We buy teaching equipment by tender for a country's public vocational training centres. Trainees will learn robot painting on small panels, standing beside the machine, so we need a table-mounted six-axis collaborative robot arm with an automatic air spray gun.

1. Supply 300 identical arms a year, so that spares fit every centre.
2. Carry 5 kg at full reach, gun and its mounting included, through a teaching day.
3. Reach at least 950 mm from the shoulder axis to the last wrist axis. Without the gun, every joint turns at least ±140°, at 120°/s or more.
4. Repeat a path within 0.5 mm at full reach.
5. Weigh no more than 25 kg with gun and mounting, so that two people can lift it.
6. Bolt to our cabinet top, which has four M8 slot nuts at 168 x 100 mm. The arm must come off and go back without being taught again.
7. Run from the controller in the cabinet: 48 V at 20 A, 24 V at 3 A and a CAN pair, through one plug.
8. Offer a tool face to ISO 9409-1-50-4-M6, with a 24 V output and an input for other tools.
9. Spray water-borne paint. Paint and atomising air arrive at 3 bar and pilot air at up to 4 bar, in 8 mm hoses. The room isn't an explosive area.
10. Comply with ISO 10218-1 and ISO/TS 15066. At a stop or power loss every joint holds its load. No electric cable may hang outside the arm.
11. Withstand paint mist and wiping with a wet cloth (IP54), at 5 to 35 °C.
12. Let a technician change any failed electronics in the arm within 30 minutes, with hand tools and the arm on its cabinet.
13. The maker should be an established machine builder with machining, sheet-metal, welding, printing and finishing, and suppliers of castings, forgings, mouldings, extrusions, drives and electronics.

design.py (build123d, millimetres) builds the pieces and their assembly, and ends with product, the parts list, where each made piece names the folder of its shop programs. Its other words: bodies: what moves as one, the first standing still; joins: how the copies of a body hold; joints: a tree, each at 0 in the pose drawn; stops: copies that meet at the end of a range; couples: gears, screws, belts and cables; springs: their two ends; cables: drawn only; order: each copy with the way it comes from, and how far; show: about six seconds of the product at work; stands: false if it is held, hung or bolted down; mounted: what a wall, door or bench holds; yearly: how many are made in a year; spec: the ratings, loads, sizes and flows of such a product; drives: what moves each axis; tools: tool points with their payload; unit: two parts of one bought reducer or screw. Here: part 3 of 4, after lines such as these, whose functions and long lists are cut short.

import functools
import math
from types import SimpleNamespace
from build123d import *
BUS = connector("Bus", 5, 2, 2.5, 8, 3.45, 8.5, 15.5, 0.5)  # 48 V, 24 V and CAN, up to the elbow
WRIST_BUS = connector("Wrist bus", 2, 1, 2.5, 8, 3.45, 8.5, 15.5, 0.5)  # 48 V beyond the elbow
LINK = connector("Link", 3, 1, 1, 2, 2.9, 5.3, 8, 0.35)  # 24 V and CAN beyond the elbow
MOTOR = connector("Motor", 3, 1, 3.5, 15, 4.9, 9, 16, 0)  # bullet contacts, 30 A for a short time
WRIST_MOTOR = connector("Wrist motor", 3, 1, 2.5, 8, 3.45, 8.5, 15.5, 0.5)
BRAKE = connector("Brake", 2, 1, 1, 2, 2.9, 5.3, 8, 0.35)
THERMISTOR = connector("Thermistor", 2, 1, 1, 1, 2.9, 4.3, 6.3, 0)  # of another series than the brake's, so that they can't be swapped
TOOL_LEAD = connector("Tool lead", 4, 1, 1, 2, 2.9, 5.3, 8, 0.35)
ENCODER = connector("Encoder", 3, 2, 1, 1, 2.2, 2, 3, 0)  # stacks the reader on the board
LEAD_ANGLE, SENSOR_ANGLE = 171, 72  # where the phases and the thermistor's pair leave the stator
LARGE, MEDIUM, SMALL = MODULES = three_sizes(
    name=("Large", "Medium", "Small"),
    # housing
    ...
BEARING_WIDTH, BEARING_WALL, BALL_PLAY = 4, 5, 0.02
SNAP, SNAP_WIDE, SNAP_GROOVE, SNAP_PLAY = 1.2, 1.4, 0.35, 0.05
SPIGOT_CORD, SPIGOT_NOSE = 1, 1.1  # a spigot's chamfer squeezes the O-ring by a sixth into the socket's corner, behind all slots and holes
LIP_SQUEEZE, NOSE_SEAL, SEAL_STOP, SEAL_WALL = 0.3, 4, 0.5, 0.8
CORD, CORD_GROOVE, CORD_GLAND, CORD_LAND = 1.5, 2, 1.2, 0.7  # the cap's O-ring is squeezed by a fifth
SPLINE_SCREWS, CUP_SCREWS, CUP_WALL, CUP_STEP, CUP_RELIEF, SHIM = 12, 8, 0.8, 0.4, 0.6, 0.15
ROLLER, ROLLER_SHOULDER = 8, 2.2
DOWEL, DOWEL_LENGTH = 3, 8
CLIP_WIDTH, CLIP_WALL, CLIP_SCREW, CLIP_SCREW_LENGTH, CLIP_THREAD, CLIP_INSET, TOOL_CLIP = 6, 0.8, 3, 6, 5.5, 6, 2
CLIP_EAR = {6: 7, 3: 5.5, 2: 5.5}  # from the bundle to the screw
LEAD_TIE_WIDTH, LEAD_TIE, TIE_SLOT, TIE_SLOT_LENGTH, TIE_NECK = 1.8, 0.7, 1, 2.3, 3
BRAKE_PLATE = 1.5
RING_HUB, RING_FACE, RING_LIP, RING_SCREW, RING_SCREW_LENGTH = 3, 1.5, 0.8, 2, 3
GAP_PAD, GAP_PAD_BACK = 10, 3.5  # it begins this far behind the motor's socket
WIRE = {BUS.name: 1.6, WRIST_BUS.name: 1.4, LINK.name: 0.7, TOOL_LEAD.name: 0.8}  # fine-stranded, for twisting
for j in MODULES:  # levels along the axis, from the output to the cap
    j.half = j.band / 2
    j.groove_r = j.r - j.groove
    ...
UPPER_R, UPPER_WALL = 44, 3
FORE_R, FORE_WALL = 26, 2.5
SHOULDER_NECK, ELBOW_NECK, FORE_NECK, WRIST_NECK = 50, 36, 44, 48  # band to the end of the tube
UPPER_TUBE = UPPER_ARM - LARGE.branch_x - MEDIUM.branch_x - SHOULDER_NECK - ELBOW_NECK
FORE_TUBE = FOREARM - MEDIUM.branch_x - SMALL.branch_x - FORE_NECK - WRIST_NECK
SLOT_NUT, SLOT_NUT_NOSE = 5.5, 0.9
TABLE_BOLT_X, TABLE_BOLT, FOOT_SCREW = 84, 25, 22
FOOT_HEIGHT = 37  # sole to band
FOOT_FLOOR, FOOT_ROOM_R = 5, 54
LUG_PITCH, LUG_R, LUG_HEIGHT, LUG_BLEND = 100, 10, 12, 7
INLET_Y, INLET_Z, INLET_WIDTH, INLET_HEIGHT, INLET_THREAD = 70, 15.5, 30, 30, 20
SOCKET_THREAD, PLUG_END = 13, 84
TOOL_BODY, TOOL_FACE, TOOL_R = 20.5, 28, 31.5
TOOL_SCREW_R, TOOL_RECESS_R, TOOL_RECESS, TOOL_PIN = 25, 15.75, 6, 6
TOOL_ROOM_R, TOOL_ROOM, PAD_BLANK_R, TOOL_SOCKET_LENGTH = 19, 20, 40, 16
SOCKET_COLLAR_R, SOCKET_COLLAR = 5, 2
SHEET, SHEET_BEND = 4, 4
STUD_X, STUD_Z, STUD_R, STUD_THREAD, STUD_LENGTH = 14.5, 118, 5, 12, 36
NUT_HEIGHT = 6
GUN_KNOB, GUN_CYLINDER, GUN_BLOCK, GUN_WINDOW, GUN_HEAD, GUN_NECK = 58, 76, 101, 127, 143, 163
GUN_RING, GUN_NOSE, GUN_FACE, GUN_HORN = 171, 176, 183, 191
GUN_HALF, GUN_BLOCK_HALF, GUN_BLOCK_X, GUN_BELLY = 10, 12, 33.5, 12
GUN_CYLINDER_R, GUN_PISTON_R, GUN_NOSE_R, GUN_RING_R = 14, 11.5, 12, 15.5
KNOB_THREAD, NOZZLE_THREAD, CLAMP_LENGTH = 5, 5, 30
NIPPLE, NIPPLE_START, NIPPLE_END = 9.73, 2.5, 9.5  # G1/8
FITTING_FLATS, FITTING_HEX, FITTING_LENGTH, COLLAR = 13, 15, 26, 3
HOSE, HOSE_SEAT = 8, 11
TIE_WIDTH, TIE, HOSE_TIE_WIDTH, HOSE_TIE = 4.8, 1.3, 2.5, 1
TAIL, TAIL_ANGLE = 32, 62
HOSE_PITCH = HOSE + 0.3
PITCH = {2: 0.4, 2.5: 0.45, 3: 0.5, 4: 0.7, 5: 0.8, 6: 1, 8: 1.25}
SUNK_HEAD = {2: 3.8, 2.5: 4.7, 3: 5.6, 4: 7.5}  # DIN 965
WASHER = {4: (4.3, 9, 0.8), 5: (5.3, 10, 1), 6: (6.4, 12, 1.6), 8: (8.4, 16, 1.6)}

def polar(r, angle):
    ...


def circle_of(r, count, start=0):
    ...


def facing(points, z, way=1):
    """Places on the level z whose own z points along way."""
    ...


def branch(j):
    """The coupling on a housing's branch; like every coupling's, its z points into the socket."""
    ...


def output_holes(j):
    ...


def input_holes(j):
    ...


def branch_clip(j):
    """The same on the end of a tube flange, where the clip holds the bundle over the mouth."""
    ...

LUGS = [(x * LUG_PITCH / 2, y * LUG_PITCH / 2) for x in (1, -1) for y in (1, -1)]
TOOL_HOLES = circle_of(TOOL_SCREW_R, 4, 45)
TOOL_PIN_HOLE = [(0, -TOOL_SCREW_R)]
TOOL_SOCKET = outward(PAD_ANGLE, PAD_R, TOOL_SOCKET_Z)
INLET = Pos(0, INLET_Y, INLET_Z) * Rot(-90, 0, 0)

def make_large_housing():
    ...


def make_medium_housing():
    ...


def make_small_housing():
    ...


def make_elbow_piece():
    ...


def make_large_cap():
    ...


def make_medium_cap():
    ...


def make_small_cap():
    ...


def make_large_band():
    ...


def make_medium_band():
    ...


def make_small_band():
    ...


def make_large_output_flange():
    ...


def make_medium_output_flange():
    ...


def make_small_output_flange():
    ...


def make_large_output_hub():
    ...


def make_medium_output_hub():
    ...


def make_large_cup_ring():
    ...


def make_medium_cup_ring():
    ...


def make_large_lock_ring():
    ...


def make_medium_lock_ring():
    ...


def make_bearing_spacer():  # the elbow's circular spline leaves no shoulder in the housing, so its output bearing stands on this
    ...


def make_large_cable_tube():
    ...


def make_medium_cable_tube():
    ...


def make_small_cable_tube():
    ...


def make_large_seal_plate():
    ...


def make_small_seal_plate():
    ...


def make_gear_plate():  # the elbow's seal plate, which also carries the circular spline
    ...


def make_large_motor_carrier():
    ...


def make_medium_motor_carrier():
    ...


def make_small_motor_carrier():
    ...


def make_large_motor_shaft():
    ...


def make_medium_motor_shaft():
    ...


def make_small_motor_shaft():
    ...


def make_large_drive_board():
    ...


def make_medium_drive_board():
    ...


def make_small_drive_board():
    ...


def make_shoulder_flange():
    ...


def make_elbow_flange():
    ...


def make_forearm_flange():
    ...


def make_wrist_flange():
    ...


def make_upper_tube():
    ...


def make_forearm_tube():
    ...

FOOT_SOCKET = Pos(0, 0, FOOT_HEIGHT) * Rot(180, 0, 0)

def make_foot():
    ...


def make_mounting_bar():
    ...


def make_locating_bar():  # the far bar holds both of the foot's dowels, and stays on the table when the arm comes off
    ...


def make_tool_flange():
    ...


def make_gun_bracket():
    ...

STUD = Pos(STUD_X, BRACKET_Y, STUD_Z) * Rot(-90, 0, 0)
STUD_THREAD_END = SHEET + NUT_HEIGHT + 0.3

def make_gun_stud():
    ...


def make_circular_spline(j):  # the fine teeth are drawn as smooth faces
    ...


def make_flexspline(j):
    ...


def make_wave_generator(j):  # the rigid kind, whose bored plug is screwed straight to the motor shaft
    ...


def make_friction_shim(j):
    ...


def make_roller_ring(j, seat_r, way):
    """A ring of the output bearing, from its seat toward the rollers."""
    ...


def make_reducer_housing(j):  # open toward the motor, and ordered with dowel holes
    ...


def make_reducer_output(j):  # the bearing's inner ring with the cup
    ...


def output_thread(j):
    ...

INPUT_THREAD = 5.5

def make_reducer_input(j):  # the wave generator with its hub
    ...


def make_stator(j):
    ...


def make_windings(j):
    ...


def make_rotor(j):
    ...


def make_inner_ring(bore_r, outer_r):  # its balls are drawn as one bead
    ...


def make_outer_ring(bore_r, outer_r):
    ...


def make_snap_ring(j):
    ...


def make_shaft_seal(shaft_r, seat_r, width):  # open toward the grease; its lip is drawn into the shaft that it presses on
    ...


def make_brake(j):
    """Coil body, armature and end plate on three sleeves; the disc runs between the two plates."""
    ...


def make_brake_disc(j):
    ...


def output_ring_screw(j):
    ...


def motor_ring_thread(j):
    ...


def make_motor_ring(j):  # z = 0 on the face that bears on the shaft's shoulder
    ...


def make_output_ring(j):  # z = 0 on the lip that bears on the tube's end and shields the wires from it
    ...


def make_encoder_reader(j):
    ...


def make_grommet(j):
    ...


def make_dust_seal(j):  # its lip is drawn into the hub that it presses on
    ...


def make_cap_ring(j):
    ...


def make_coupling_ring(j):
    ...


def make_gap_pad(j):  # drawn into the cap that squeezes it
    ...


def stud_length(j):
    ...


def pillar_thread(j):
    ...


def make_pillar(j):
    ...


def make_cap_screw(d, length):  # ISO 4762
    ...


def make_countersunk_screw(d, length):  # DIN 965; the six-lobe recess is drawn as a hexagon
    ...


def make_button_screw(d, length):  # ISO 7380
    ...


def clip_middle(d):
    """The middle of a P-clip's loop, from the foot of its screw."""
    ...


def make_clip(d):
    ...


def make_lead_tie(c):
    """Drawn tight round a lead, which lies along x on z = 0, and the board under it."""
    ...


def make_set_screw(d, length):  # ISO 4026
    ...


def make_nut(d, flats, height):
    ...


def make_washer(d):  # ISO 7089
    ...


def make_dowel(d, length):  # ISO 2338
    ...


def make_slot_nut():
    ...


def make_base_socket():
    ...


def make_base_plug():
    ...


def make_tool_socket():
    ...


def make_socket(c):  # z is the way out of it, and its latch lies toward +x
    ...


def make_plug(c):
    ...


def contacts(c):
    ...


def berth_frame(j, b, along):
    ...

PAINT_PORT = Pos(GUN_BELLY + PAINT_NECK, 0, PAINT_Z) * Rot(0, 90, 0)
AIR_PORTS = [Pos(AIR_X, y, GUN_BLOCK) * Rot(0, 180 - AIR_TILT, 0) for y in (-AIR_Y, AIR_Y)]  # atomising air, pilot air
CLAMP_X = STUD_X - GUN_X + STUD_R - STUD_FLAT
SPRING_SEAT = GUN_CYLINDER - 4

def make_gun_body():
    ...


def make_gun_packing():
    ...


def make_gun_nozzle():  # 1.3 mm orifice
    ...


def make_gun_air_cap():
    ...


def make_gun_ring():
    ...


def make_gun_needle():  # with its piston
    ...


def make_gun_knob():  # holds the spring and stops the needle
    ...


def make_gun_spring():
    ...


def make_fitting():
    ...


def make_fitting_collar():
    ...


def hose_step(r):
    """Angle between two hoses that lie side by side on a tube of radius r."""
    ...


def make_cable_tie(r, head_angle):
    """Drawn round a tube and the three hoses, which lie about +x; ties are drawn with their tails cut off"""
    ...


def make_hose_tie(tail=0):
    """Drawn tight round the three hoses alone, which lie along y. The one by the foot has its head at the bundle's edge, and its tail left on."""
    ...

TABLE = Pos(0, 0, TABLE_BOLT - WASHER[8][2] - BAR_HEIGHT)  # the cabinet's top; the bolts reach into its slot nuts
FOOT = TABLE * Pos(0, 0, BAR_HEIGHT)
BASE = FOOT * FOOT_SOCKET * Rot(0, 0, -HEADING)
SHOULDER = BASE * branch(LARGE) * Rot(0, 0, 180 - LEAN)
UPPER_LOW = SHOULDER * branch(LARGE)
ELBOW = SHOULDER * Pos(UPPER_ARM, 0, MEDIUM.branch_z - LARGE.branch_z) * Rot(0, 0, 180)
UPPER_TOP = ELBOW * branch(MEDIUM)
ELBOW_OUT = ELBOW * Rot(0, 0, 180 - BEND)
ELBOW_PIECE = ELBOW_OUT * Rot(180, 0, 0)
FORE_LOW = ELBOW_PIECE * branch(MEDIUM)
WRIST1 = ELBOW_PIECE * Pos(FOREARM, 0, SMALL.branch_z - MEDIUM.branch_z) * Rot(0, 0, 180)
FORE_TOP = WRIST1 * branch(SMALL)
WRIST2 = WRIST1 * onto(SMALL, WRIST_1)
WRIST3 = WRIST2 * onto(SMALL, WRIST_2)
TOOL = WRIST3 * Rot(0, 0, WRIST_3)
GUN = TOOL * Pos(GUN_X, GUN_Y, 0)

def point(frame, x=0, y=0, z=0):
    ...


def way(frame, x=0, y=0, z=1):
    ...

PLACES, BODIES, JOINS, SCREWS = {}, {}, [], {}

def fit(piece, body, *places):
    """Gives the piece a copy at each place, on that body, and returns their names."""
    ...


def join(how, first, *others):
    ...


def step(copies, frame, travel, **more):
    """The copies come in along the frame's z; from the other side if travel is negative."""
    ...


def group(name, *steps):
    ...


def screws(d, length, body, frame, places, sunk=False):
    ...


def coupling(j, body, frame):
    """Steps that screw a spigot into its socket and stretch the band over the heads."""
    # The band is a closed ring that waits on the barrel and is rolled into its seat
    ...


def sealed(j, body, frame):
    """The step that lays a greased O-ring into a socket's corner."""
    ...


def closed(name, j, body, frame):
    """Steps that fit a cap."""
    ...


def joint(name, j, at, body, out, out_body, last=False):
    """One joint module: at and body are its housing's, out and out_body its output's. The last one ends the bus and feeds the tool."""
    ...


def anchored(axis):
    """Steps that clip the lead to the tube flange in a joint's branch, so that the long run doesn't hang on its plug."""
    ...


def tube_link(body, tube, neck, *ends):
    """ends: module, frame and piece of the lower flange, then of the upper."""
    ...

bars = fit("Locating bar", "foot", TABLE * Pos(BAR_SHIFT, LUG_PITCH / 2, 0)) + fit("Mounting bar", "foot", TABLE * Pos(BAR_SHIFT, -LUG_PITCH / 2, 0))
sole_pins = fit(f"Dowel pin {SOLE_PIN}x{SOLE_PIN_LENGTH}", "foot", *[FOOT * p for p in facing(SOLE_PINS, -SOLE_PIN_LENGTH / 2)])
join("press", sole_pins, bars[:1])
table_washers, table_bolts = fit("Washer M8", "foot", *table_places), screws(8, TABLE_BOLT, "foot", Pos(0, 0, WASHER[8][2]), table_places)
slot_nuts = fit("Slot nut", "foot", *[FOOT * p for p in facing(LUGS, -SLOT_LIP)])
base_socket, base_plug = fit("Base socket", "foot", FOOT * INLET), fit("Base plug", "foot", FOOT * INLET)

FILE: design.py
ORDER = [{"put": bars}, *[{"put": [nut], "from": [math.copysign(1, x), 0, 0], "travel": 110} for nut, (x, _) in zip(slot_nuts, LUGS)],
         step(table_washers, FOOT, 10), step(table_bolts, FOOT, 30), step(sole_pins, FOOT, 10), step(fit("Foot", "foot", FOOT), FOOT, 20),
         step(fit("Washer M6", "foot", *[FOOT * p for p in facing(LUGS, LUG_HEIGHT)]), FOOT, 40),
         step(screws(6, FOOT_SCREW, "foot", FOOT, facing(LUGS, LUG_HEIGHT + WASHER[6][2])), FOOT, 50), step(base_socket, INLET, 20), sealed(LARGE, "foot", FOOT * FOOT_SOCKET)]

J1 = joint("base", LARGE, BASE, "turret", FOOT * FOOT_SOCKET, "foot")
J2 = joint("shoulder", LARGE, SHOULDER, "upper arm", BASE * branch(LARGE), "turret")
J3 = joint("elbow", MEDIUM, ELBOW, "upper arm", ELBOW_OUT, "forearm")
J4 = joint("wrist 1", SMALL, WRIST1, "forearm", WRIST2 * branch(SMALL), "wrist link 1")
J5 = joint("wrist 2", SMALL, WRIST2, "wrist link 1", WRIST3 * branch(SMALL), "wrist link 2")
J6 = joint("wrist 3", SMALL, WRIST3, "wrist link 2", TOOL, "tool", last=True)
AXES = [J1, J2, J3, J4, J5, J6]

# Base and shoulder are coupled on the bench, where a straight driver reaches the lower screws.
ORDER += [*J1.steps, *J2.steps, group("base and shoulder", {"put": J1.unit}, step(J2.unit, SHOULDER, -30), *coupling(LARGE, "turret", J2.out)),
          step(["@base and shoulder"], BASE, -30), *coupling(LARGE, "foot", J1.out),
          group("upper tube", *tube_link("upper arm", "Upper tube", SHOULDER_NECK, (LARGE, UPPER_LOW, "Shoulder flange"), (MEDIUM, UPPER_TOP, "Elbow flange")), *anchored(J2)),
          step(["@upper tube"], UPPER_LOW, -30), *coupling(LARGE, "upper arm", UPPER_LOW), *anchored(J3),
          *J3.steps, step(J3.unit, UPPER_TOP, 30), *coupling(MEDIUM, "upper arm", UPPER_TOP),
          group("elbow piece", {"put": fit("Elbow piece", "forearm", ELBOW_PIECE)}, sealed(MEDIUM, "forearm", ELBOW_OUT), sealed(MEDIUM, "forearm", FORE_LOW)),
          step(["@elbow piece"], ELBOW, 30), *coupling(MEDIUM, "forearm", ELBOW_OUT),
          group("forearm tube", *tube_link("forearm", "Forearm tube", FORE_NECK, (MEDIUM, FORE_LOW, "Forearm flange"), (SMALL, FORE_TOP, "Wrist flange"))),
          step(["@forearm tube"], FORE_LOW, -30), *coupling(MEDIUM, "forearm", FORE_LOW), *anchored(J4),
          *J4.steps, step(J4.unit, FORE_TOP, 30), *coupling(SMALL, "forearm", FORE_TOP),
          *J5.steps, step(J5.unit, WRIST1, 30), *coupling(SMALL, "wrist link 1", J4.out),
          *J6.steps, step(J6.unit, WRIST2, 30), *coupling(SMALL, "wrist link 2", J5.out)]
ORDER += [group("tool flange", {"put": fit("Tool flange", "tool", TOOL)}, step(fit("Tool socket", "tool", TOOL * TOOL_SOCKET), TOOL * TOOL_SOCKET, 20), sealed(SMALL, "tool", TOOL)),
          step(["@tool flange"], TOOL, 30), *coupling(SMALL, "tool", TOOL)]
for axis in AXES:  # each finished lead has been fed through as its coupling was closed; now it is plugged in and tied from the cap's side
    ORDER += [*axis.last_steps, *closed(axis.name, axis.j, axis.body, axis.at)]
ORDER += closed("elbow piece", MEDIUM, "forearm", ELBOW_PIECE)

gun = [name for part in ("body", "packing", "nozzle", "air cap", "cap ring", "knob") for name in fit(f"Gun {part}", "tool", GUN)]
gun += fit("Gun needle", "needle", GUN) + fit("Gun spring", "tool", GUN * Pos(0, 0, SPRING_SEAT))
FITTINGS = [GUN * inlet * Pos(0, 0, NIPPLE_START) for inlet in (PAINT_PORT, *AIR_PORTS)]
CLAMP = GUN * Pos(0, 0, STUD_Z) * Rot(0, 90, 0)
bracket, tool_pin = fit("Gun bracket", "tool", TOOL), fit("Dowel pin 6x10", "tool", TOOL * Pos(*TOOL_PIN_HOLE[0], TOOL_FACE + SHEET - 10))
join("press", tool_pin, bracket)
ORDER += [group("bracket", {"put": bracket}, step(tool_pin, TOOL, -15)), step(["@bracket"], TOOL, 20), step(screws(6, 12, "tool", TOOL, facing(TOOL_HOLES, TOOL_FACE + SHEET)), TOOL, 20),
          step(fit("Gun stud", "tool", TOOL * STUD), TOOL * STUD, 45), step(fit("Stud nut", "tool", TOOL * STUD * Pos(0, 0, -SHEET - NUT_HEIGHT)), TOOL * STUD, -35),
          group("gun", {"put": gun}, *[step(fit("Hose fitting", "tool", f) + fit("Hose fitting collar", "tool", f), f, 15) for f in FITTINGS]),
          step(["@gun"], TOOL * STUD, -35), step(fit("Clamp screw", "tool", CLAMP * Pos(0, 0, CLAMP_X + CLAMP_LENGTH)), CLAMP, 20),
          step(fit("Clamp nut", "tool", CLAMP * Pos(0, 0, GUN_BLOCK_X)), CLAMP, 25), step(base_plug, INLET, 20)]

# The hoses lie behind the upper tube and under the forearm; each tie's x points at them.
UPPER_TIE_ANGLES = (132, 70)
UPPER_TIES = [UPPER_LOW * Pos(0, 0, -SHOULDER_NECK - along) * Rot(0, 0, angle) for along, angle in zip((0, UPPER_TUBE), UPPER_TIE_ANGLES)]
FORE_TIES = [FORE_LOW * Pos(0, 0, -FORE_NECK) * Rot(0, 0, 106), FORE_LOW * Pos(0, 0, -FORE_NECK - FORE_TUBE) * Rot(0, 0, 90)]
upper_ties, fore_ties = fit("Upper arm tie", "upper arm", *UPPER_TIES), fit("Forearm tie", "forearm", *FORE_TIES)
join("tie", upper_ties, ["Upper tube-1"])
join("tie", fore_ties, ["Forearm tube-1"])
ORDER += [{"put": [tie], "in_place": "tied"} for tie in upper_ties + fore_ties]


# ---------------------------------------------------------------- wires
# Every plug is reached under its cap and goes back through its notch or tube, so that a link or board comes off without a lead being opened.
# A lead that passes a joint is tied to the board on one side and clipped to the output flange on the other: it twists along the cable tube, and no plug takes twist or pull.
PLUS, MINUS, SAFE, CAN_HIGH, CAN_LOW = "red plastic", "black plastic", "orange plastic", "white plastic", "green plastic"
CAN_WIRE, TOOL_BEND = 1.2, 3.5
BUS_HALF = [polar(2.35, 247.5), polar(2.35, 202.5), (-0.8, 0), polar(2.35, 157.5), polar(2.35, 112.5)]


def bundle(c, finishes, places):
    return [(min(CAN_WIRE, WIRE[c.name]) if finish in (CAN_HIGH, CAN_LOW) else WIRE[c.name], finish, place) for finish, place in zip(finishes, places)]


# Each wire of a plug: its size, its colour, and its place in the round bundle, which is a little thicker than its clips
WIRES = {
    BUS.name: bundle(BUS, [PLUS] * 3 + [SAFE, CAN_HIGH] + [MINUS] * 4 + [CAN_LOW], [(side * x, y) for side in (1, -1) for x, y in BUS_HALF]),
    WRIST_BUS.name: bundle(WRIST_BUS, (PLUS, MINUS), [(-0.4, -0.75), (-0.4, 0.75)]),
    LINK.name: bundle(LINK, (SAFE, CAN_HIGH, CAN_LOW), [polar(1.2, angle) for angle in (-45, 0, 45)]),
    TOOL_LEAD.name: bundle(TOOL_LEAD, (SAFE, "blue plastic", "yellow plastic", MINUS), circle_of(0.65, 4, 225)),
}


def turn(frame, r, toward=180):
    """Where a wire stands after a square bend of radius r; toward is an angle from the frame's x."""
    return frame * Rot(0, 0, toward) * Pos(r, 0, r) * Rot(0, 90, 0) * Rot(0, 0, -toward)


def moved(frame, at, x, y, z):
    """The frame, unturned, at a point of the joint."""
    return Location((at * Pos(x, y, z)).position, frame.orientation)


def back_of(axis, use):
    return axis.ports[use] * Pos(0, 0, axis.j.berths[use].plug.mated)


def run(axis, use, *frames):
    """Stations of a plug's wires: body, frame, each wire's place in it, and which way they run along its z."""
    c = axis.j.berths[use].plug
    return [(axis.body, back_of(axis, use), contacts(c), 1)] + [(axis.body, frame, [place for *_, place in WIRES[c.name]], 1) for frame in frames]


def backward(stations):
    return [(body, frame, places, -sense) for body, frame, places, sense in stations[::-1]]


def wires(stations, sizes):
    return [{"d": d, "finish": finish, "through": [[body, point(frame, *places[k]), way(frame, z=sense)] for body, frame, places, sense in stations]}
            for k, (d, finish, *_) in enumerate(sizes)]


def in_notch(axis, use):
    return turn(back_of(axis, use), axis.j.berths[use].bend)


def into_tube(axis, use="tube"):
    """From a plug down onto the board, flat through its tie, and over the rim of the board's hole into the cable tube."""
    j, b = axis.j, axis.j.berths[use]
    d = WIRE[b.plug.name]
    flat = [(x * d / b.plug.pitch, y * d / b.plug.pitch) for x, y in contacts(b.plug)]
    tied, rim = (axis.at * berth_frame(j, b, -r) * Pos(0, 0, -b.plug.rows * d / 2) * Rot(0, 90, 0) for r in (b.tie, j.board_hole_r))
    return run(axis, use) + [(axis.body, frame, flat, 1) for frame in (tied, rim, turn(rim, b.bend))]


def into_link(axis, use):
    """From the board through its notch to the clip on the tube flange, and on to the middle of the arm's tube."""
    j, down = axis.j, in_notch(axis, use)
    held = axis.at * branch(j) * branch_clip(j) * clip_middle(j.branch_clip) * Rot(0, -90, 0)
    leaving, r, roll = held * Pos(0, 0, CLIP_WIDTH / 2), j.clip_bend, Rot(0, 0, 180 + j.berths[use].heading)
    inward = turn(leaving, r, 270)
    along = turn(inward, r)
    frames = [held * Pos(0, 0, -CLIP_WIDTH / 2), leaving, inward, along, moved(along, axis.at, j.branch_x + 90, 0, -j.branch_z)]
    return run(axis, use, down, *[frame * roll for frame in frames])

def into_neighbour(axis, use):
    """From the board along the motor carrier to the clip on the output flange in the branch, and into that joint's cable tube."""
    j, down = axis.j, in_notch(axis, use)
    x = j.branch_x - j.spigot_end - clip_middle(j.output_clip).position.Z
    beside = [moved(down, axis.at, x, 0, -j.branch_z - off) for off in (j.clip_x + CLIP_WIDTH / 2, j.clip_bend)]
    out = turn(beside[1], j.clip_bend, -j.berths[use].heading)
    return run(axis, use, down, *beside, out, out * Pos(0, 0, 8))


def in_waves(first, second, swing, count):
    """Joins two runs inside an arm's tube."""
    body, start, places, _ = first[-1]
    length = (second[-1][1].position - start.position).length
    return first + [(body, start * Pos(0, swing * (-1) ** k, length * (k + 0.5) / count), places, 1) for k in range(count)] + backward(second)


def beyond_tube(axis, use, clip, onward):
    """Out of a joint's output flange and through the clip on it; onward gives the further frames from the one that leaves the clip."""
    j = axis.j
    start = axis.out * Pos(0, 0, j.spigot_end + clip_middle(clip).position.Z - j.clip_bend)
    bent = turn(start, j.clip_bend)
    leaving = bent * Pos(0, 0, j.clip_x + CLIP_WIDTH / 2 - j.clip_bend)
    places = [place for *_, place in WIRES[j.berths[use].plug.name]]
    return into_tube(axis, use) + [(axis.out_body, frame, places, 1) for frame in (start * Pos(0, 0, -8), start, bent, leaving, *onward(leaving))]


def to_inlet(leaving):
    along = J1.out * Rot(0, 0, 90) * Pos(0, 0, FOOT_HEIGHT - INLET_Z) * Rot(0, -90, 0)
    return [turn(leaving, LARGE.clip_bend, 270), along * Pos(0, 0, FOOT_ROOM_R - 4), along * Pos(0, 0, INLET_Y - SOCKET_THREAD)]


def to_forearm(leaving):
    return [turn(leaving, MEDIUM.clip_bend, 0), *[ELBOW_OUT * Pos(x, 0, MEDIUM.branch_z) * Rot(0, 90, 0) for x in (12, 110)]]


def to_tool_socket(leaving):
    up = turn(leaving, TOOL_BEND, 0)
    return [up, turn(up, TOOL_BEND, 0), *[TOOL * TOOL_SOCKET * Pos(0, 0, -TOOL_SOCKET_LENGTH - before) for before in (6, 0)]]


def leads(axis):
    """The phases and the thermistor's pair come through their slots in the carrier; the brake has its own lead and plug."""
    j, body = axis.j, axis.body

    def from_plug(use):
        return [(body, frame, contacts(j.berths[use].plug), 1) for frame in (back_of(axis, use), in_notch(axis, use))]

    def to_winding(use, angle, places):
        return from_plug(use) + [(body, moved(in_notch(axis, use), axis.at, *polar(j.lead_r, angle), z), places, 1) for z in (j.wall_end - 1, j.stack_end - j.motor_winding)]

    b = j.berths["brake"]
    by_coil = moved(in_notch(axis, "brake"), axis.at, *polar(j.brake_r + b.bend, b.heading + 10), j.brake_end + 3 * BRAKE_PLATE)
    coil = from_plug("brake") + [(body, frame, contacts(BRAKE), 1) for frame in (by_coil, turn(by_coil, b.bend, 190))]
    phases = to_winding("motor", LEAD_ANGLE, [polar(0.6 * j.motor_wire, angle) for angle in (240, 0, 120)])
    return (wires(phases, [(j.motor_wire, f"{colour} plastic") for colour in ("brown", "black", "grey")])
            + wires(coil, [(0.8, SAFE), (0.8, MINUS)]) + wires(to_winding("thermistor", SENSOR_ANGLE, contacts(THERMISTOR)), [(0.8, "white plastic")] * 2))


def wrist_harness(c, tube, branch):
    forearm = in_waves(beyond_tube(J3, tube, MEDIUM.output_clip, to_forearm), into_link(J4, branch), 16, 5)
    between = [into_tube(axis, tube) + backward(into_neighbour(onward, branch)) for axis, onward in ((J4, J5), (J5, J6))]
    return [wire for stations in (forearm, *between) for wire in wires(stations, WIRES[c.name])]


HARNESS = [
    *wires(beyond_tube(J1, "tube", LARGE.output_clip, to_inlet), WIRES[BUS.name]),
    *wires(into_neighbour(J1, "branch") + backward(into_tube(J2)), WIRES[BUS.name]),
    *wires(in_waves(into_link(J2, "branch"), into_link(J3, "branch"), 28, 3), WIRES[BUS.name]),
    *wrist_harness(WRIST_BUS, "tube", "branch"), *wrist_harness(LINK, "tube link", "branch link"),
    *wires(beyond_tube(J6, "tool", TOOL_CLIP, to_tool_socket), WIRES[TOOL_LEAD.name]),
    *[lead for axis in AXES for lead in leads(axis)],
    {"d": 11, "finish": "black rubber", "through": [["foot", point(FOOT * INLET, z=PLUG_END), [0, 1, 0]], ["foot", point(TABLE, 0, INLET_Y + PLUG_END + 130, 5.5), [0, 1, 0]]]},
]


# ---------------------------------------------------------------- hoses
# Between their ties the hoses hang free; each point of a loop is given to the link that it follows most nearly
def hose(side, finish, fitting, loop):
    """From the table's edge to the gun. side: its place in the bundle; loop: where it hangs under the wrist."""
    def free(body, frame, at, heading, across):
        return [body, point(frame, *(Vector(at) + Vector(across).normalized() * side * HOSE_PITCH)), way(frame, *heading)]

    def tied(body, frame, r, sense, twist=0, out=0, lean=0):
        frame = frame * Rot(0, 0, sense * side * hose_step(r))
        return [body, point(frame, r + HOSE / 2 + 0.1 + out), way(frame, lean, twist, -1)]

    through = [free(body, TABLE, *row) for body, *row in BASE_LOOP]
    through += [tied("upper arm", UPPER_TIES[0] * Pos(0, 0, SHOULDER_NECK) * Rot(0, 0, -10), UPPER_R, 1, 0.3, LARGE.r - UPPER_R + 7, -0.4), tied("upper arm", UPPER_TIES[0], UPPER_R, 1, lean=-0.04),
                *[tied("upper arm", UPPER_TIES[0] * Pos(0, 0, -along) * Rot(0, 0, angle), UPPER_R, 1, twist, 1) for along, angle, twist in UPPER_RUN],
                tied("upper arm", UPPER_TIES[1], UPPER_R, 1, twist=-0.4)]
    through += [free(body, ELBOW, *row) for body, *row in ELBOW_LOOP]
    through += [tied("forearm", FORE_TIES[0], FORE_R, -1, lean=-0.08), tied("forearm", FORE_TIES[0] * Pos(0, 0, -60), FORE_R, -1, out=0.5),
                free("forearm", FORE_HOSE_TIE, (0, 0, 0), (0, 0, -1), (0, -1, 0)), tied("forearm", FORE_TIES[1], FORE_R, -1)]
    through += [[body, point(TABLE, *at), way(TABLE, *heading)] for body, (at, heading) in zip(("forearm", "wrist link 2", "wrist link 2"), loop)]
    through += [["tool", point(fitting, z=z), way(fitting, z=-1)] for z in (FITTING_LENGTH + COLLAR, HOSE_SEAT)]
    return {"d": HOSE, "finish": finish, "through": through}


# The bundle's middle, its heading, and the way to the blue hose
BASE_LOOP = [("foot", (-215, -146, -3), (8, 6, 4), (-6, 8, 0)), ("foot", (-188, -128, 11), (8, 5, 4), (-6, 8, 2)), ("foot", (-140, -106, 28), (9, 4, 2), (-3, 8, 5)),
             ("foot", (-30, -80, 38), (10, 1, 0), (-1, 7, 7)),
             ("foot", (90, -62, 38), (10, 2, 0), (-2, 7, 7)), ("foot", (150, -66, 110), (0, -6, 10), (-10, -1, 0))]  # behind the shoulder
UPPER_RUN = [(55, -20, -0.3), (160, -42, -0.1)]  # up the tube: distance and angle from the lower tie, and slope round it
ELBOW_LOOP = [("upper arm", (55, -54, -13), (-3, -5, 8), (-9, -3, -3)), ("upper arm", (52, -62, 40), (0, 4, 10), (-6, 8, -3)),  # 300 between the ties lets the arm stretch out
              ("upper arm", (53, -19, 67), (0, 10, -1), (-1, -1, -10)), ("forearm", (47, 62, 58), (-5, 8, 2), (-2, 2, -10))]
FORE_HOSE_TIE = FORE_LOW * Pos(0, 0, -FORE_NECK - FORE_TUBE / 2) * Rot(0, 0, 98) * Pos(FORE_R + HOSE_PITCH / 2 + HOSE_TIE + 0.3, 0, 0)
HOSE_TIES = [(body, TABLE * Plane(at, x_dir=Vector(heading).cross(Vector(across)), z_dir=heading).location) for body, at, heading, across in (BASE_LOOP[1], BASE_LOOP[3])]
ORDER += [{"put": fit(piece, body, at), "in_place": "tied"} for piece, (body, at) in zip(("Hose tie", "Uncut hose tie", "Hose tie"), (*HOSE_TIES, ("forearm", FORE_HOSE_TIE)))]
# From the last tie the paint hose has 400 to its fitting, and the pilot and atomising air hoses 345
HOSES = [hose(1, "#3fb4e6 plastic", FITTINGS[0], [((-547, -289, 518), (-7, -13, -13)), ((-597, -357, 467), (-15, -11, -6)), ((-688, -378, 478), (-17, 4, 10))]),
         hose(0, "clear", FITTINGS[2], [((-558, -288, 512), (-6, -18, -7)), ((-587, -373, 510), (-8, -14, 12)), ((-622, -377, 572), (-10, 7, 16))]),
         hose(-1, "clear", FITTINGS[1], [((-558, -268, 525), (-6, -18, -5)), ((-595, -369, 513), (-8, -13, 13)), ((-624, -363, 576), (-9, 10, 15))])]


def copies(piece, shape):
    return [place * shape for place in PLACES[piece]]


if __name__ == "__main__":
    assembly = Compound(children=[
        *copies("Mounting bar", make_mounting_bar()),  # Mounting bar
        *copies("Locating bar", make_locating_bar()),  # Locating bar
        *copies("Washer M8", make_washer(8)),  # Washer M8
        *copies("Screw M8x25", make_cap_screw(8, 25)),  # Screw M8x25
        *copies("Slot nut", make_slot_nut()),  # Slot nut
        *copies("Base socket", make_base_socket()),  # Base socket
        *copies("Base plug", make_base_plug()),  # Base plug
        *copies("Foot", make_foot()),  # Foot
        *copies("Washer M6", make_washer(6)),  # Washer M6
        *copies("Screw M6x22", make_cap_screw(6, 22)),  # Screw M6x22
        *copies("Large circular spline", make_circular_spline(LARGE)),  # Large circular spline
        *copies("Large flexspline", make_flexspline(LARGE)),  # Large flexspline
        *copies("Large wave generator", make_wave_generator(LARGE)),  # Large wave generator
        *copies("Large output bearing inner ring", make_roller_ring(LARGE, LARGE.output_r, 1)),  # Large output bearing inner ring
        *copies("Large output bearing outer ring", make_roller_ring(LARGE, LARGE.roller_r, -1)),  # Large output bearing outer ring
        *copies("Large output hub", make_large_output_hub()),  # Large output hub
        *copies("Large friction shim", make_friction_shim(LARGE)),  # Large friction shim
        *copies("Large cup ring", make_large_cup_ring()),  # Large cup ring
        *copies("Large lock ring", make_large_lock_ring()),  # Large lock ring
        *copies("Large housing", make_large_housing()),  # Large housing
        *copies("Large motor carrier", make_large_motor_carrier()),  # Large motor carrier
        *copies("Large motor shaft", make_large_motor_shaft()),  # Large motor shaft
        *copies("Large stator", make_stator(LARGE)),  # Large stator
        *copies("Large stator windings", make_windings(LARGE)),  # Large stator windings
        *copies("Large rotor", make_rotor(LARGE)),  # Large rotor
        *copies("Large bearing inner ring", make_inner_ring(LARGE.journal_r, LARGE.bearing_r)),  # Large bearing inner ring
        *copies("Large bearing outer ring", make_outer_ring(LARGE.journal_r, LARGE.bearing_r)),  # Large bearing outer ring
        *copies("Large snap ring", make_snap_ring(LARGE)),  # Large snap ring
        *copies("Large seal plate", make_large_seal_plate()),  # Large seal plate
        *copies("Large shaft seal", make_shaft_seal(LARGE.nose_r, LARGE.nose_seal_r, NOSE_SEAL)),  # Large shaft seal
        *copies("Large tube seal", make_shaft_seal(LARGE.tube_r, LARGE.tube_seal_r, LARGE.tube_seal)),  # Large tube seal
        *copies("Large brake", make_brake(LARGE)),  # Large brake
        *copies("Large brake disc", make_brake_disc(LARGE)),  # Large brake disc
        *copies("Large steady bearing inner ring", make_inner_ring(LARGE.tube_r, LARGE.steady_r)),  # Large steady bearing inner ring
        *copies("Large steady bearing outer ring", make_outer_ring(LARGE.tube_r, LARGE.steady_r)),  # Large steady bearing outer ring
        *copies("Large motor encoder ring", make_motor_ring(LARGE)),  # Large motor encoder ring
        *copies("Large output encoder ring", make_output_ring(LARGE)),  # Large output encoder ring
        *copies("Large output flange", make_large_output_flange()),  # Large output flange
        *copies("Large cable tube", make_large_cable_tube()),  # Large cable tube
        *copies("Large grommet", make_grommet(LARGE)),  # Large grommet
        *copies("Dowel pin 3x8", make_dowel(DOWEL, DOWEL_LENGTH)),  # Dowel pin 3x8
        *copies("Dowel pin 4x8", make_dowel(MEDIUM.pin, MEDIUM.pin_length)),  # Dowel pin 4x8
        *copies("Dowel pin 5x10", make_dowel(LARGE.pin, LARGE.pin_length)),  # Dowel pin 5x10
        *copies("Ring screw", make_set_screw(RING_SCREW, RING_SCREW_LENGTH)),  # Ring screw
        *copies("Large drive board", make_large_drive_board()),  # Large drive board
        *copies("Large gap pad", make_gap_pad(LARGE)),  # Large gap pad
        *copies("Bus plug", make_plug(BUS)),  # Bus plug
        *copies("Bus socket", make_socket(BUS)),  # Bus socket
        *copies("Motor socket", make_socket(MOTOR)),  # Motor socket
        *copies("Motor plug", make_plug(MOTOR)),  # Motor plug
        *copies("Brake socket", make_socket(BRAKE)),  # Brake socket
        *copies("Brake plug", make_plug(BRAKE)),  # Brake plug
        *copies("Thermistor socket", make_socket(THERMISTOR)),  # Thermistor socket
        *copies("Thermistor plug", make_plug(THERMISTOR)),  # Thermistor plug
        *copies("Bus tie", make_lead_tie(BUS)),  # Bus tie
        *copies("Wrist bus tie", make_lead_tie(WRIST_BUS)),  # Wrist bus tie
        *copies("Link tie", make_lead_tie(LINK)),  # Link tie
        *copies("Tool lead tie", make_lead_tie(TOOL_LEAD)),  # Tool lead tie
        *copies("P-clip 6 mm", make_clip(6)),  # P-clip 6 mm
        *copies("P-clip 3 mm", make_clip(3)),  # P-clip 3 mm
        *copies("P-clip 2 mm", make_clip(2)),  # P-clip 2 mm
        *copies("Clip screw", make_button_screw(CLIP_SCREW, CLIP_SCREW_LENGTH)),  # Clip screw
        *copies("Encoder socket", make_socket(ENCODER)),  # Encoder socket
        *copies("Encoder plug", make_plug(ENCODER)),  # Encoder plug
        *copies("Screw M3x20", make_cap_screw(3, 20)),  # Screw M3x20
        *copies("Large pillar", make_pillar(LARGE)),  # Large pillar
        *copies("Screw M3x30", make_cap_screw(3, 30)),  # Screw M3x30
        *copies("Screw M5x25", make_cap_screw(5, 25)),  # Screw M5x25
        *copies("Screw M5x16", make_cap_screw(5, 16)),  # Screw M5x16
        *copies("Large dust seal", make_dust_seal(LARGE)),  # Large dust seal
        *copies("Screw M5x12", make_cap_screw(5, 12)),  # Screw M5x12
        *copies("Hardened washer M5", make_washer(5)),  # Hardened washer M5
        *copies("Large encoder reader", make_encoder_reader(LARGE)),  # Large encoder reader
        *copies("Screw M3x10", make_cap_screw(3, 10)),  # Screw M3x10
        *copies("Medium circular spline", make_circular_spline(MEDIUM)),  # Medium circular spline
        *copies("Medium flexspline", make_flexspline(MEDIUM)),  # Medium flexspline
        *copies("Medium wave generator", make_wave_generator(MEDIUM)),  # Medium wave generator
        *copies("Medium output bearing inner ring", make_roller_ring(MEDIUM, MEDIUM.output_r, 1)),  # Medium output bearing inner ring
        *copies("Medium output bearing outer ring", make_roller_ring(MEDIUM, MEDIUM.roller_r, -1)),  # Medium output bearing outer ring
        *copies("Medium output hub", make_medium_output_hub()),  # Medium output hub
        *copies("Medium friction shim", make_friction_shim(MEDIUM)),  # Medium friction shim
        *copies("Medium cup ring", make_medium_cup_ring()),  # Medium cup ring
        *copies("Medium lock ring", make_medium_lock_ring()),  # Medium lock ring
        *copies("Gear plate", make_gear_plate()),  # Gear plate
        *copies("Bearing spacer", make_bearing_spacer()),  # Bearing spacer
        *copies("Medium housing", make_medium_housing()),  # Medium housing
        *copies("Medium motor carrier", make_medium_motor_carrier()),  # Medium motor carrier
        *copies("Medium motor shaft", make_medium_motor_shaft()),  # Medium motor shaft
        *copies("Medium stator", make_stator(MEDIUM)),  # Medium stator
        *copies("Medium stator windings", make_windings(MEDIUM)),  # Medium stator windings
        *copies("Medium rotor", make_rotor(MEDIUM)),  # Medium rotor
        *copies("Medium brake", make_brake(MEDIUM)),  # Medium brake
        *copies("Medium brake disc", make_brake_disc(MEDIUM)),  # Medium brake disc
        *copies("Medium output flange", make_medium_output_flange()),  # Medium output flange
        *copies("Medium cable tube", make_medium_cable_tube()),  # Medium cable tube
        *copies("Medium drive board", make_medium_drive_board()),  # Medium drive board
        *copies("Medium gap pad", make_gap_pad(MEDIUM)),  # Medium gap pad
        *copies("Wrist bus socket", make_socket(WRIST_BUS)),  # Wrist bus socket
        *copies("Wrist bus plug", make_plug(WRIST_BUS)),  # Wrist bus plug
        *copies("Link socket", make_socket(LINK)),  # Link socket
        *copies("Link plug", make_plug(LINK)),  # Link plug
        *copies("Medium dust seal", make_dust_seal(MEDIUM)),  # Medium dust seal
        *copies("Screw M4x10", make_cap_screw(4, 10)),  # Screw M4x10
        *copies("Screw M4x12", make_cap_screw(4, 12)),  # Screw M4x12
        *copies("Screw M4x16", make_cap_screw(4, 16)),  # Screw M4x16
        *copies("Screw M3x12", make_cap_screw(3, 12)),  # Screw M3x12
        *copies("Hardened washer M4", make_washer(4)),  # Hardened washer M4
        *copies("Medium encoder reader", make_encoder_reader(MEDIUM)),  # Medium encoder reader
        *copies("Small reducer housing", make_reducer_housing(SMALL)),  # Small reducer housing
        *copies("Small reducer output", make_reducer_output(SMALL)),  # Small reducer output
        *copies("Small reducer input", make_reducer_input(SMALL)),  # Small reducer input
        *copies("Small housing", make_small_housing()),  # Small housing
        *copies("Small motor carrier", make_small_motor_carrier()),  # Small motor carrier
        *copies("Small motor shaft", make_small_motor_shaft()),  # Small motor shaft
        *copies("Small stator", make_stator(SMALL)),  # Small stator
        *copies("Small stator windings", make_windings(SMALL)),  # Small stator windings
        *copies("Small rotor", make_rotor(SMALL)),  # Small rotor
        *copies("Small bearing inner ring", make_inner_ring(SMALL.journal_r, SMALL.bearing_r)),  # Small bearing inner ring
        *copies("Small bearing outer ring", make_outer_ring(SMALL.journal_r, SMALL.bearing_r)),  # Small bearing outer ring
        *copies("Small snap ring", make_snap_ring(SMALL)),  # Small snap ring
        *copies("Small seal plate", make_small_seal_plate()),  # Small seal plate
        *copies("Small shaft seal", make_shaft_seal(SMALL.nose_r, SMALL.nose_seal_r, NOSE_SEAL)),  # Small shaft seal
        *copies("Small tube seal", make_shaft_seal(SMALL.tube_r, SMALL.tube_seal_r, SMALL.tube_seal)),  # Small tube seal
        *copies("Small brake", make_brake(SMALL)),  # Small brake
        *copies("Small brake disc", make_brake_disc(SMALL)),  # Small brake disc
        *copies("Small steady bearing inner ring", make_inner_ring(SMALL.tube_r, SMALL.steady_r)),  # Small steady bearing inner ring
        *copies("Small steady bearing outer ring", make_outer_ring(SMALL.tube_r, SMALL.steady_r)),  # Small steady bearing outer ring
        *copies("Small motor encoder ring", make_motor_ring(SMALL)),  # Small motor encoder ring
        *copies("Small output encoder ring", make_output_ring(SMALL)),  # Small output encoder ring
        *copies("Small output flange", make_small_output_flange()),  # Small output flange
        *copies("Small cable tube", make_small_cable_tube()),  # Small cable tube
        *copies("Small grommet", make_grommet(SMALL)),  # Small grommet
        *copies("Small drive board", make_small_drive_board()),  # Small drive board
        *copies("Wrist motor socket", make_socket(WRIST_MOTOR)),  # Wrist motor socket
        *copies("Wrist motor plug", make_plug(WRIST_MOTOR)),  # Wrist motor plug
        *copies("Tool lead socket", make_socket(TOOL_LEAD)),  # Tool lead socket
        *copies("Tool lead plug", make_plug(TOOL_LEAD)),  # Tool lead plug
        *copies("Bus terminator", make_plug(LINK)),  # Bus terminator
        *copies("Screw M2x16", make_cap_screw(2, 16)),  # Screw M2x16
        *copies("Small pillar", make_pillar(SMALL)),  # Small pillar
        *copies("Screw M2.5x16", make_cap_screw(2.5, 16)),  # Screw M2.5x16
        *copies("Small dust seal", make_dust_seal(SMALL)),  # Small dust seal
        *copies("Screw M3x8", make_cap_screw(3, 8)),  # Screw M3x8
        *copies("Small encoder reader", make_encoder_reader(SMALL)),  # Small encoder reader
        *copies("Screw M2x10", make_cap_screw(2, 10)),  # Screw M2x10
        *copies("Countersunk screw M4x10", make_countersunk_screw(4, 10)),  # Countersunk screw M4x10
        *copies("Large band", make_large_band()),  # Large band
        *copies("Large coupling O-ring", make_coupling_ring(LARGE)),  # Large coupling O-ring
        *copies("Upper tube", make_upper_tube()),  # Upper tube
        *copies("Shoulder flange", make_shoulder_flange()),  # Shoulder flange
        *copies("Elbow flange", make_elbow_flange()),  # Elbow flange
        *copies("Countersunk screw M3x8", make_countersunk_screw(3, 8)),  # Countersunk screw M3x8
        *copies("Medium band", make_medium_band()),  # Medium band
        *copies("Medium coupling O-ring", make_coupling_ring(MEDIUM)),  # Medium coupling O-ring
        *copies("Elbow piece", make_elbow_piece()),  # Elbow piece
        *copies("Forearm tube", make_forearm_tube()),  # Forearm tube
        *copies("Forearm flange", make_forearm_flange()),  # Forearm flange
        *copies("Wrist flange", make_wrist_flange()),  # Wrist flange
        *copies("Countersunk screw M2.5x8", make_countersunk_screw(2.5, 8)),  # Countersunk screw M2.5x8
        *copies("Small band", make_small_band()),  # Small band
        *copies("Small coupling O-ring", make_coupling_ring(SMALL)),  # Small coupling O-ring
        *copies("Tool flange", make_tool_flange()),  # Tool flange
        *copies("Tool socket", make_tool_socket()),  # Tool socket
        *copies("Large cap", make_large_cap()),  # Large cap
        *copies("Large cap O-ring", make_cap_ring(LARGE)),  # Large cap O-ring
        *copies("Countersunk screw M2.5x6", make_countersunk_screw(2.5, 6)),  # Countersunk screw M2.5x6
        *copies("Medium cap", make_medium_cap()),  # Medium cap
        *copies("Medium cap O-ring", make_cap_ring(MEDIUM)),  # Medium cap O-ring
        *copies("Small cap", make_small_cap()),  # Small cap
        *copies("Small cap O-ring", make_cap_ring(SMALL)),  # Small cap O-ring
        *copies("Countersunk screw M2x6", make_countersunk_screw(2, 6)),  # Countersunk screw M2x6
        *copies("Gun body", make_gun_body()),  # Gun body
        *copies("Gun packing", make_gun_packing()),  # Gun packing
        *copies("Gun nozzle", make_gun_nozzle()),  # Gun nozzle
        *copies("Gun air cap", make_gun_air_cap()),  # Gun air cap
        *copies("Gun cap ring", make_gun_ring()),  # Gun cap ring
        *copies("Gun knob", make_gun_knob()),  # Gun knob
        *copies("Gun needle", make_gun_needle()),  # Gun needle
        *copies("Gun spring", make_gun_spring()),  # Gun spring
        *copies("Gun bracket", make_gun_bracket()),  # Gun bracket
        *copies("Dowel pin 6x10", make_dowel(TOOL_PIN, 10)),  # Dowel pin 6x10
        *copies("Screw M6x12", make_cap_screw(6, 12)),  # Screw M6x12
        *copies("Gun stud", make_gun_stud()),  # Gun stud
        *copies("Stud nut", make_nut(STUD_THREAD, 18, NUT_HEIGHT)),  # Stud nut
        *copies("Hose fitting", make_fitting()),  # Hose fitting
        *copies("Hose fitting collar", make_fitting_collar()),  # Hose fitting collar
        *copies("Clamp screw", make_set_screw(6, CLAMP_LENGTH)),  # Clamp screw
        *copies("Clamp nut", make_nut(6, 10, 5.2)),  # Clamp nut
        *copies("Upper arm tie", make_cable_tie(UPPER_R, 68)),  # Upper arm tie
        *copies("Forearm tie", make_cable_tie(FORE_R, 75)),  # Forearm tie
        *copies("Hose tie", make_hose_tie()),  # Hose tie
        *copies("Uncut hose tie", make_hose_tie(TAIL)),  # Uncut hose tie
    ])


# ---------------------------------------------------------------- product
def made(piece, material, finish):
    return {piece: {"folder": piece.lower().replace(" ", "_"), "material": material, "finish": finish}}


def bought(piece, name, material, finish, grams, *threads):
    return {piece: {"bought": name, "material": material, "finish": finish, "grams": grams, **({"threads": list(threads)} if threads else {})}}


def thread(place, d, depth, male=False, pitch=None):
    return {"male": male, "d": d, "pitch": pitch or PITCH[d], "from": point(place), "to": point(place, z=-depth)}


WHITE, WROUGHT, EXTRUDED, CAST = "white paint", "aluminium 6061-T6", "aluminium 6063-T6", "aluminium A356"
STRUCTURAL, ALLOY, FREE_CUTTING = "structural steel S355", "alloy steel 42CrMo4", "stainless steel 303"
PIECES = {}
for piece, (d, length, sunk) in SCREWS.items():
    head = (SUNK_HEAD[d] - d) / 2 if sunk else 0
    PIECES |= (bought(piece, f"countersunk screw DIN 965 M{d}x{length}, six-lobe drive, class 10.9", "bolt steel 23MnB4", "zinc steel", round(d * d * length / 140, 2),
                      thread(Pos(0, 0, -head), d, length - head, male=True))
               if sunk else {piece: {"bought": f"ISO4762 M{d}x{length}", "material": "alloy steel, class 12.9", "finish": "blackened steel"}})

for j in MODULES:
    size = j.name
    motor = f"frameless joint motor 48 V, {j.motor_torque} N m, {j.motor_rpm} rpm, stator {2 * j.motor_r:g} x {j.motor_stack}, rotor bore {2 * j.motor_bore_r:g}, with a 10k thermistor in the winding"
    brake = f"slim spring-applied brake {j.brake_torque} N m, 24 V, {j.brake_watts} W, {2 * j.brake_r} x {j.brake_length}"
    PIECES |= made(f"{size} housing", CAST, WHITE) | made(f"{size} cap", WROUGHT, WHITE) | made(f"{size} band", "rubber NBR", "#3a3b40 rubber")
    PIECES |= made(f"{size} output flange", WROUGHT, WHITE) | made(f"{size} cable tube", "stainless steel 304", "stainless steel")
    PIECES |= made(f"{size} motor carrier", WROUGHT, "aluminium") | made(f"{size} motor shaft", ALLOY, "steel") | made(f"{size} drive board", "FR4", "green")
    input_threads = [thread(p, j.input_screw, INPUT_THREAD) for p in facing(input_holes(j), j.input_end, -1)]
    if j.built_in:
        reducer = f"strain wave reducer, cup component set {j.gear_size}, {j.ratio} to 1, {j.gear_rated} N m, rigid wave generator bored {2 * j.gear_bore_r:g}"
        rollers = f"crossed roller bearing {2 * j.output_r} x {2 * j.roller_r} x {ROLLER}, slim series, full complement, sealed, {j.roller_kn} kN"
        PIECES |= bought(f"{size} circular spline", reducer, "cast iron", "grey steel", j.gear_grams[0]) | bought(f"{size} flexspline", reducer, "alloy steel", "bright steel", j.gear_grams[1])
        PIECES |= bought(f"{size} wave generator", reducer, "bearing steel", "bright steel", j.gear_grams[2], *input_threads)
        for ring, r in (("inner", j.output_r), ("outer", j.roller_r)):
            PIECES |= bought(f"{size} output bearing {ring} ring", rollers, "bearing steel", "ground steel", round(1.45 * r))
        PIECES |= bought(f"{size} friction shim", f"diamond-coated friction shim {SHIM} for a size {j.gear_size} cup, friction 0.45", "steel, nickel plated", "nickel", round(j.boss_r ** 2 / 400, 1))
        PIECES |= made(f"{size} output hub", ALLOY, "steel") | made(f"{size} cup ring", ALLOY, "steel") | made(f"{size} lock ring", FREE_CUTTING, "stainless steel")
        PIECES[f"Hardened washer M{j.output_screw}"] = {"bought": f"ISO7089 M{j.output_screw}", "material": "hardened steel, 300 HV"}
    else:
        reducer = f"strain wave reducer, hollow unit, size {j.gear_size} cup with crossed roller bearing, {j.ratio} to 1, {j.gear_rated} N m"
        PIECES |= bought(f"{size} reducer housing", reducer, "alloy steel", "grey steel", j.gear_grams[0])
        PIECES |= bought(f"{size} reducer output", reducer, "bearing steel", "bright steel", j.gear_grams[1], *[thread(p, j.output_screw, output_thread(j)) for p in facing(output_holes(j), j.output)])
        PIECES |= bought(f"{size} reducer input", reducer, "alloy steel", "bright steel", j.gear_grams[2], *input_threads)
    PIECES |= bought(f"{size} stator", motor, "laminated silicon steel", "steel", j.motor_grams[0]) | bought(f"{size} stator windings", motor, "copper, potted", "copper", j.motor_grams[1])
    PIECES |= bought(f"{size} rotor", motor, "steel ring with neodymium magnets", "nickel", j.motor_grams[2])
    PIECES |= bought(f"{size} brake", brake, "mild steel S235", "zinc steel", j.brake_grams[0]) | bought(f"{size} brake disc", brake, "steel disc with linings", "black linings", j.brake_grams[1])
    PIECES |= bought(f"{size} encoder reader", f"dual magnetic encoder reader {2 * j.pillar_r:g}, 19 bit absolute, SPI, 3.3 V", "glass-epoxy board", "#1d3f8f plastic", round(j.pillar_r / 5))
    PIECES |= bought(f"{size} dust seal", f"radial lip seal without spring {2 * j.hub_r:g} x {2 * j.seal_r:g} x {j.seal_width - 0.5}, greased", "rubber NBR", "black rubber", round(j.hub_r * j.seal_width / 25))
    PIECES[f"{size} cap O-ring"] = {"bought": f"ORING {j.cap_ring}x{CORD}", "material": "rubber NBR", "finish": "black rubber"}
    PIECES[f"{size} coupling O-ring"] = {"bought": f"ORING {2 * (j.socket_r - SPIGOT_CORD):g}x{SPIGOT_CORD}", "material": "rubber NBR", "finish": "black rubber"}
    PIECES[f"Dowel pin {j.pin}x{j.pin_length}"] = {"bought": f"ISO2338 {j.pin}x{j.pin_length}"}
    if j.gap_pad:
        PIECES |= bought(f"{size} gap pad", f"soft thermal pad {j.gap_pad[0]} x {j.gap_pad[1]} x {GAP_PAD}, 6 W/m K, insulating", "silicone", "grey rubber", round(math.prod(j.gap_pad) * GAP_PAD / 320))
for j in (LARGE, SMALL):
    size = j.name
    for use, number, bore_r, outer_r in (("bearing", j.bearing, j.journal_r, j.bearing_r), ("steady bearing", j.steady, j.tube_r, j.steady_r)):
        for ring in ("inner", "outer"):
            PIECES |= bought(f"{size} {use} {ring} ring", f"thin ball bearing {number} 2RS, {2 * bore_r:g} x {2 * outer_r:g} x {BEARING_WIDTH}", "bearing steel", "bright steel", round((outer_r ** 2 - bore_r ** 2) / 29, 1))
    for use, shaft_r, seat_r, width in (("shaft", j.nose_r, j.nose_seal_r, NOSE_SEAL), ("tube", j.tube_r, j.tube_seal_r, j.tube_seal)):
        PIECES |= bought(f"{size} {use} seal", f"radial lip seal without spring {2 * shaft_r:g} x {2 * seat_r:g} x {width}, for grease", "rubber FKM", "black rubber", round((seat_r ** 2 - shaft_r ** 2) * width / 170, 1))
    PIECES |= bought(f"{size} snap ring", f"snap ring of flat wire {SNAP_WIDE} x {SNAP} for a {2 * j.journal_r:g} mm shaft", "spring steel", "blackened steel", round(j.journal_r / 13, 1))
    PIECES |= made(f"{size} seal plate", WROUGHT, "aluminium")
    PIECES |= bought(f"{size} motor encoder ring", f"magnetic encoder ring {2 * j.encoder_r:g} on a set screw hub, bore {j.flats} H6", "steel with a magnetised track", "blackened steel", round(j.encoder_r),
                     thread(*motor_ring_thread(j)))
    PIECES |= bought(f"{size} output encoder ring", f"magnetic encoder ring {2 * j.encoder_split_r - 1:g} on a set screw hub, bore {2 * j.tube_r:g} H6, absolute", "steel with a magnetised track", "dark grey steel", round(j.tube_r),
                     thread(output_ring_screw(j), RING_SCREW, RING_SCREW_LENGTH))
    PIECES |= bought(f"{size} grommet", f"edge grommet for a {2 * j.tube_r:g} mm hole", "rubber NBR", "black rubber", 0.3)
    PIECES |= bought(f"{size} pillar", f"male-female hexagon standoff M{j.pillar} x {j.pillar_length} + {stud_length(j)}, {j.pillar_flats} across flats, brass", "brass", "brass",
                     round(j.pillar_length * j.pillar_flats ** 2 / 140, 1), thread(Location(), j.pillar, stud_length(j), male=True), thread(Pos(0, 0, j.pillar_length), j.pillar, pillar_thread(j)))
for piece in ("Shoulder flange", "Elbow flange", "Forearm flange", "Wrist flange", "Upper tube", "Forearm tube", "Foot"):
    PIECES |= made(piece, WROUGHT, WHITE)
PIECES |= made("Elbow piece", CAST, WHITE) | made("Tool flange", WROUGHT, "anodised aluminium") | made("Gear plate", WROUGHT, "aluminium") | made("Bearing spacer", STRUCTURAL, "steel")
PIECES |= made("Mounting bar", EXTRUDED, "anodised aluminium") | made("Locating bar", EXTRUDED, "anodised aluminium")
PIECES |= made("Gun bracket", STRUCTURAL, "#909295 paint") | made("Gun stud", FREE_CUTTING, "stainless steel")
PIECES["Gun stud"]["threads"] = [thread(Pos(0, 0, -2), STUD_THREAD, STUD_THREAD_END - 2, male=True, pitch=1)]
PIECES |= {"Washer M6": {"bought": "ISO7089 M6"}, "Washer M8": {"bought": "ISO7089 M8"}, "Ring screw": {"bought": f"ISO4026 M{RING_SCREW}x{RING_SCREW_LENGTH}"}, "Dowel pin 6x10": {"bought": "ISO2338 6x10"},
           "Stud nut": {"bought": "ISO4035 M12x1"}, "Clamp screw": {"bought": f"ISO4026 M6x{CLAMP_LENGTH}"}, "Clamp nut": {"bought": "ISO4032 M6"}}
PIECES["Screw M8x25"]["finish"] = "zinc steel"
PIECES |= bought("Slot nut", "T-slot nut for profile, slot 6, M6, slide-in, steel", "mild steel", "zinc steel", 6, thread(Pos(0, 0, SLOT_NUT_NOSE), 6, SLOT_NUT + SLOT_NUT_NOSE))
PIECES |= bought("Base socket", "circular panel socket M20, 4 power and 3 signal contacts, 60 V, 20 A a power contact", "brass, nickel plated", "nickel", 35,
                 thread(Location(), INLET_THREAD, SOCKET_THREAD, male=True, pitch=1.5), thread(Pos(0, 0, 15), 19, 11, male=True, pitch=1))
PIECES |= bought("Base plug", "circular cable plug, 4 power and 3 signal contacts, 60 V, 20 A a power contact", "PA6-GF30", "#3a3b40 plastic", 45, thread(Pos(0, 0, 15), 19, 11, pitch=1))
PIECES |= bought("Tool socket", "flush tool socket M8 x 1 with a sealing collar, 4 contacts, 30 V, 3 A, tight without its plug", "PA6-GF30", "black plastic", 3,
                 thread(Pos(0, 0, -SOCKET_COLLAR - 1.5), 8, TOOL_SOCKET_LENGTH - SOCKET_COLLAR - 1.5, male=True, pitch=1))
SPRAY_GUN = "automatic air spray gun, 1.3 mm nozzle, pilot air cylinder 23 x 3, 7 bar"
PIECES |= bought("Gun body", SPRAY_GUN, "aluminium, nickel plated", "nickel", 190, thread(Pos(GUN_BLOCK_X, 0, STUD_Z) * Rot(0, 90, 0), 6, GUN_BLOCK_X - CLAMP_X - 0.5),
                 *[thread(inlet * Pos(0, 0, NIPPLE_END), NIPPLE, NIPPLE_END - NIPPLE_START, male=True, pitch=0.907) for inlet in (PAINT_PORT, *AIR_PORTS)],
                 thread(Pos(0, 0, GUN_CYLINDER + KNOB_THREAD + 2), 2 * GUN_PISTON_R, KNOB_THREAD + 2, pitch=1), thread(Pos(0, 0, GUN_NOSE), 8, NOZZLE_THREAD + 1, pitch=0.75),
                 thread(Pos(0, 0, GUN_NOSE), 2 * GUN_NOSE_R, 8, male=True, pitch=1))
for part, material, finish, grams in [("packing", "brass with PTFE packing", "brass", 32), ("nozzle", "stainless steel 304", "stainless steel", 2.5), ("air cap", "brass, nickel plated", "nickel", 22),
                                      ("cap ring", "aluminium, anodised", "#9c1f3c paint", 8), ("knob", "aluminium, nickel plated", "nickel", 25), ("needle", "stainless steel 304", "stainless steel", 24),
                                      ("spring", "stainless spring steel 301", "stainless steel", 3)]:
    PIECES |= bought(f"Gun {part}", SPRAY_GUN, material, finish, grams)
PIECES["Gun knob"]["threads"] = [thread(Pos(0, 0, GUN_CYLINDER + KNOB_THREAD), 2 * GUN_PISTON_R, KNOB_THREAD, male=True, pitch=1)]
PIECES["Gun nozzle"]["threads"] = [thread(Pos(0, 0, GUN_NOSE), 8, NOZZLE_THREAD, male=True, pitch=0.75)]
PIECES["Gun cap ring"]["threads"] = [thread(Pos(0, 0, GUN_NOSE - 0.3), 2 * GUN_NOSE_R, GUN_NOSE - GUN_RING - 0.3, pitch=1)]
for c in (BUS, WRIST_BUS, LINK, MOTOR, WRIST_MOTOR, BRAKE, THERMISTOR, TOOL_LEAD, ENCODER):
    kind = f"{c.across * c.rows} ways, pitch {c.pitch}, {c.amps} A a contact, {100 if c.amps > 2 else 50} V{', latching' if c.latch else ''}"
    header, plug = ("board header, top entry", "stacking pin header") if c is ENCODER else ("board header, side entry", "cable plug")
    PIECES |= bought(f"{c.name} socket", f"keyed {header}, {kind}", "pa66", "black plastic" if c.amps > 1 else "#e6e2cc plastic", round(c.deep * c.wide * c.high / 900, 2))
    PIECES |= bought(f"{c.name} plug", f"keyed {plug}, {kind}", "pa66", "black plastic" if c.amps > 1 else "white plastic", round(c.deep * c.wide * c.mated / 900, 2))
PIECES |= bought("Bus terminator", f"keyed plug, 3 ways, pitch {LINK.pitch}, with 120 ohm between its CAN contacts", "pa66", "blue plastic", 0.1)
for d in CLIP_EAR:
    PIECES |= bought(f"P-clip {d} mm", f"miniature nylon P-clip {d} mm, {CLIP_WIDTH} wide, M{CLIP_SCREW}", "pa66", "black plastic", round(0.08 + d / 60, 2))
PIECES["Clip screw"] = {"bought": f"ISO7380 M{CLIP_SCREW}x{CLIP_SCREW_LENGTH}"}
for name in WIRE:
    PIECES |= bought(f"{name} tie", f"natural nylon tie, {LEAD_TIE_WIDTH} wide, 71 long", "pa66", "#e6e2cc plastic", 0.1)
    PIECES[f"{name} tie"]["flexible"] = True
PUSH_IN = "push-in fitting, female G1/8, 8 mm tube, straight, with an inner hexagon, 10 bar"
PIECES |= bought("Hose fitting", PUSH_IN, "brass", "nickel", 17, thread(Rot(180, 0, 0), NIPPLE, NIPPLE_END - NIPPLE_START, pitch=0.907)) | bought("Hose fitting collar", PUSH_IN, "acetal (POM)", "#26358f plastic", 0.4)
for piece, width, length in (("Upper arm tie", TIE_WIDTH, 370), ("Forearm tie", TIE_WIDTH, 250), ("Hose tie", HOSE_TIE_WIDTH, 100), ("Uncut hose tie", HOSE_TIE_WIDTH, 100)):
    PIECES |= bought(piece, f"natural nylon tie, {width} wide, {length} long", "pa66", "#e6e2cc plastic", round(width * length / 720, 1))
    PIECES[piece]["flexible"] = True


def hinge(axis, drawn, travel, turned_round=False):
    """drawn: how far the joint stands from its middle. The base and the shoulder turn their own housings."""
    on, moves = (axis.out_body, axis.body) if turned_round else (axis.body, axis.out_body)
    return {"name": axis.name, "type": "hinge", "on": on, "moves": moves, "at": point(axis.at), "axis": way(axis.at), "range": [round(-travel - drawn, 1), round(travel - drawn, 1)]}


def sweep(seconds, *angles):
    return {"move": {axis.name: angle for axis, angle in zip(AXES, angles)}, "seconds": seconds}


def trigger(lift):
    return {"move": {"needle": lift}, "seconds": 0.1}


product = {
    "name": "Six-axis collaborative arm with spray gun",
    "yearly": 300,
    "pieces": PIECES,
    "bodies": BODIES,
    "joins": JOINS,
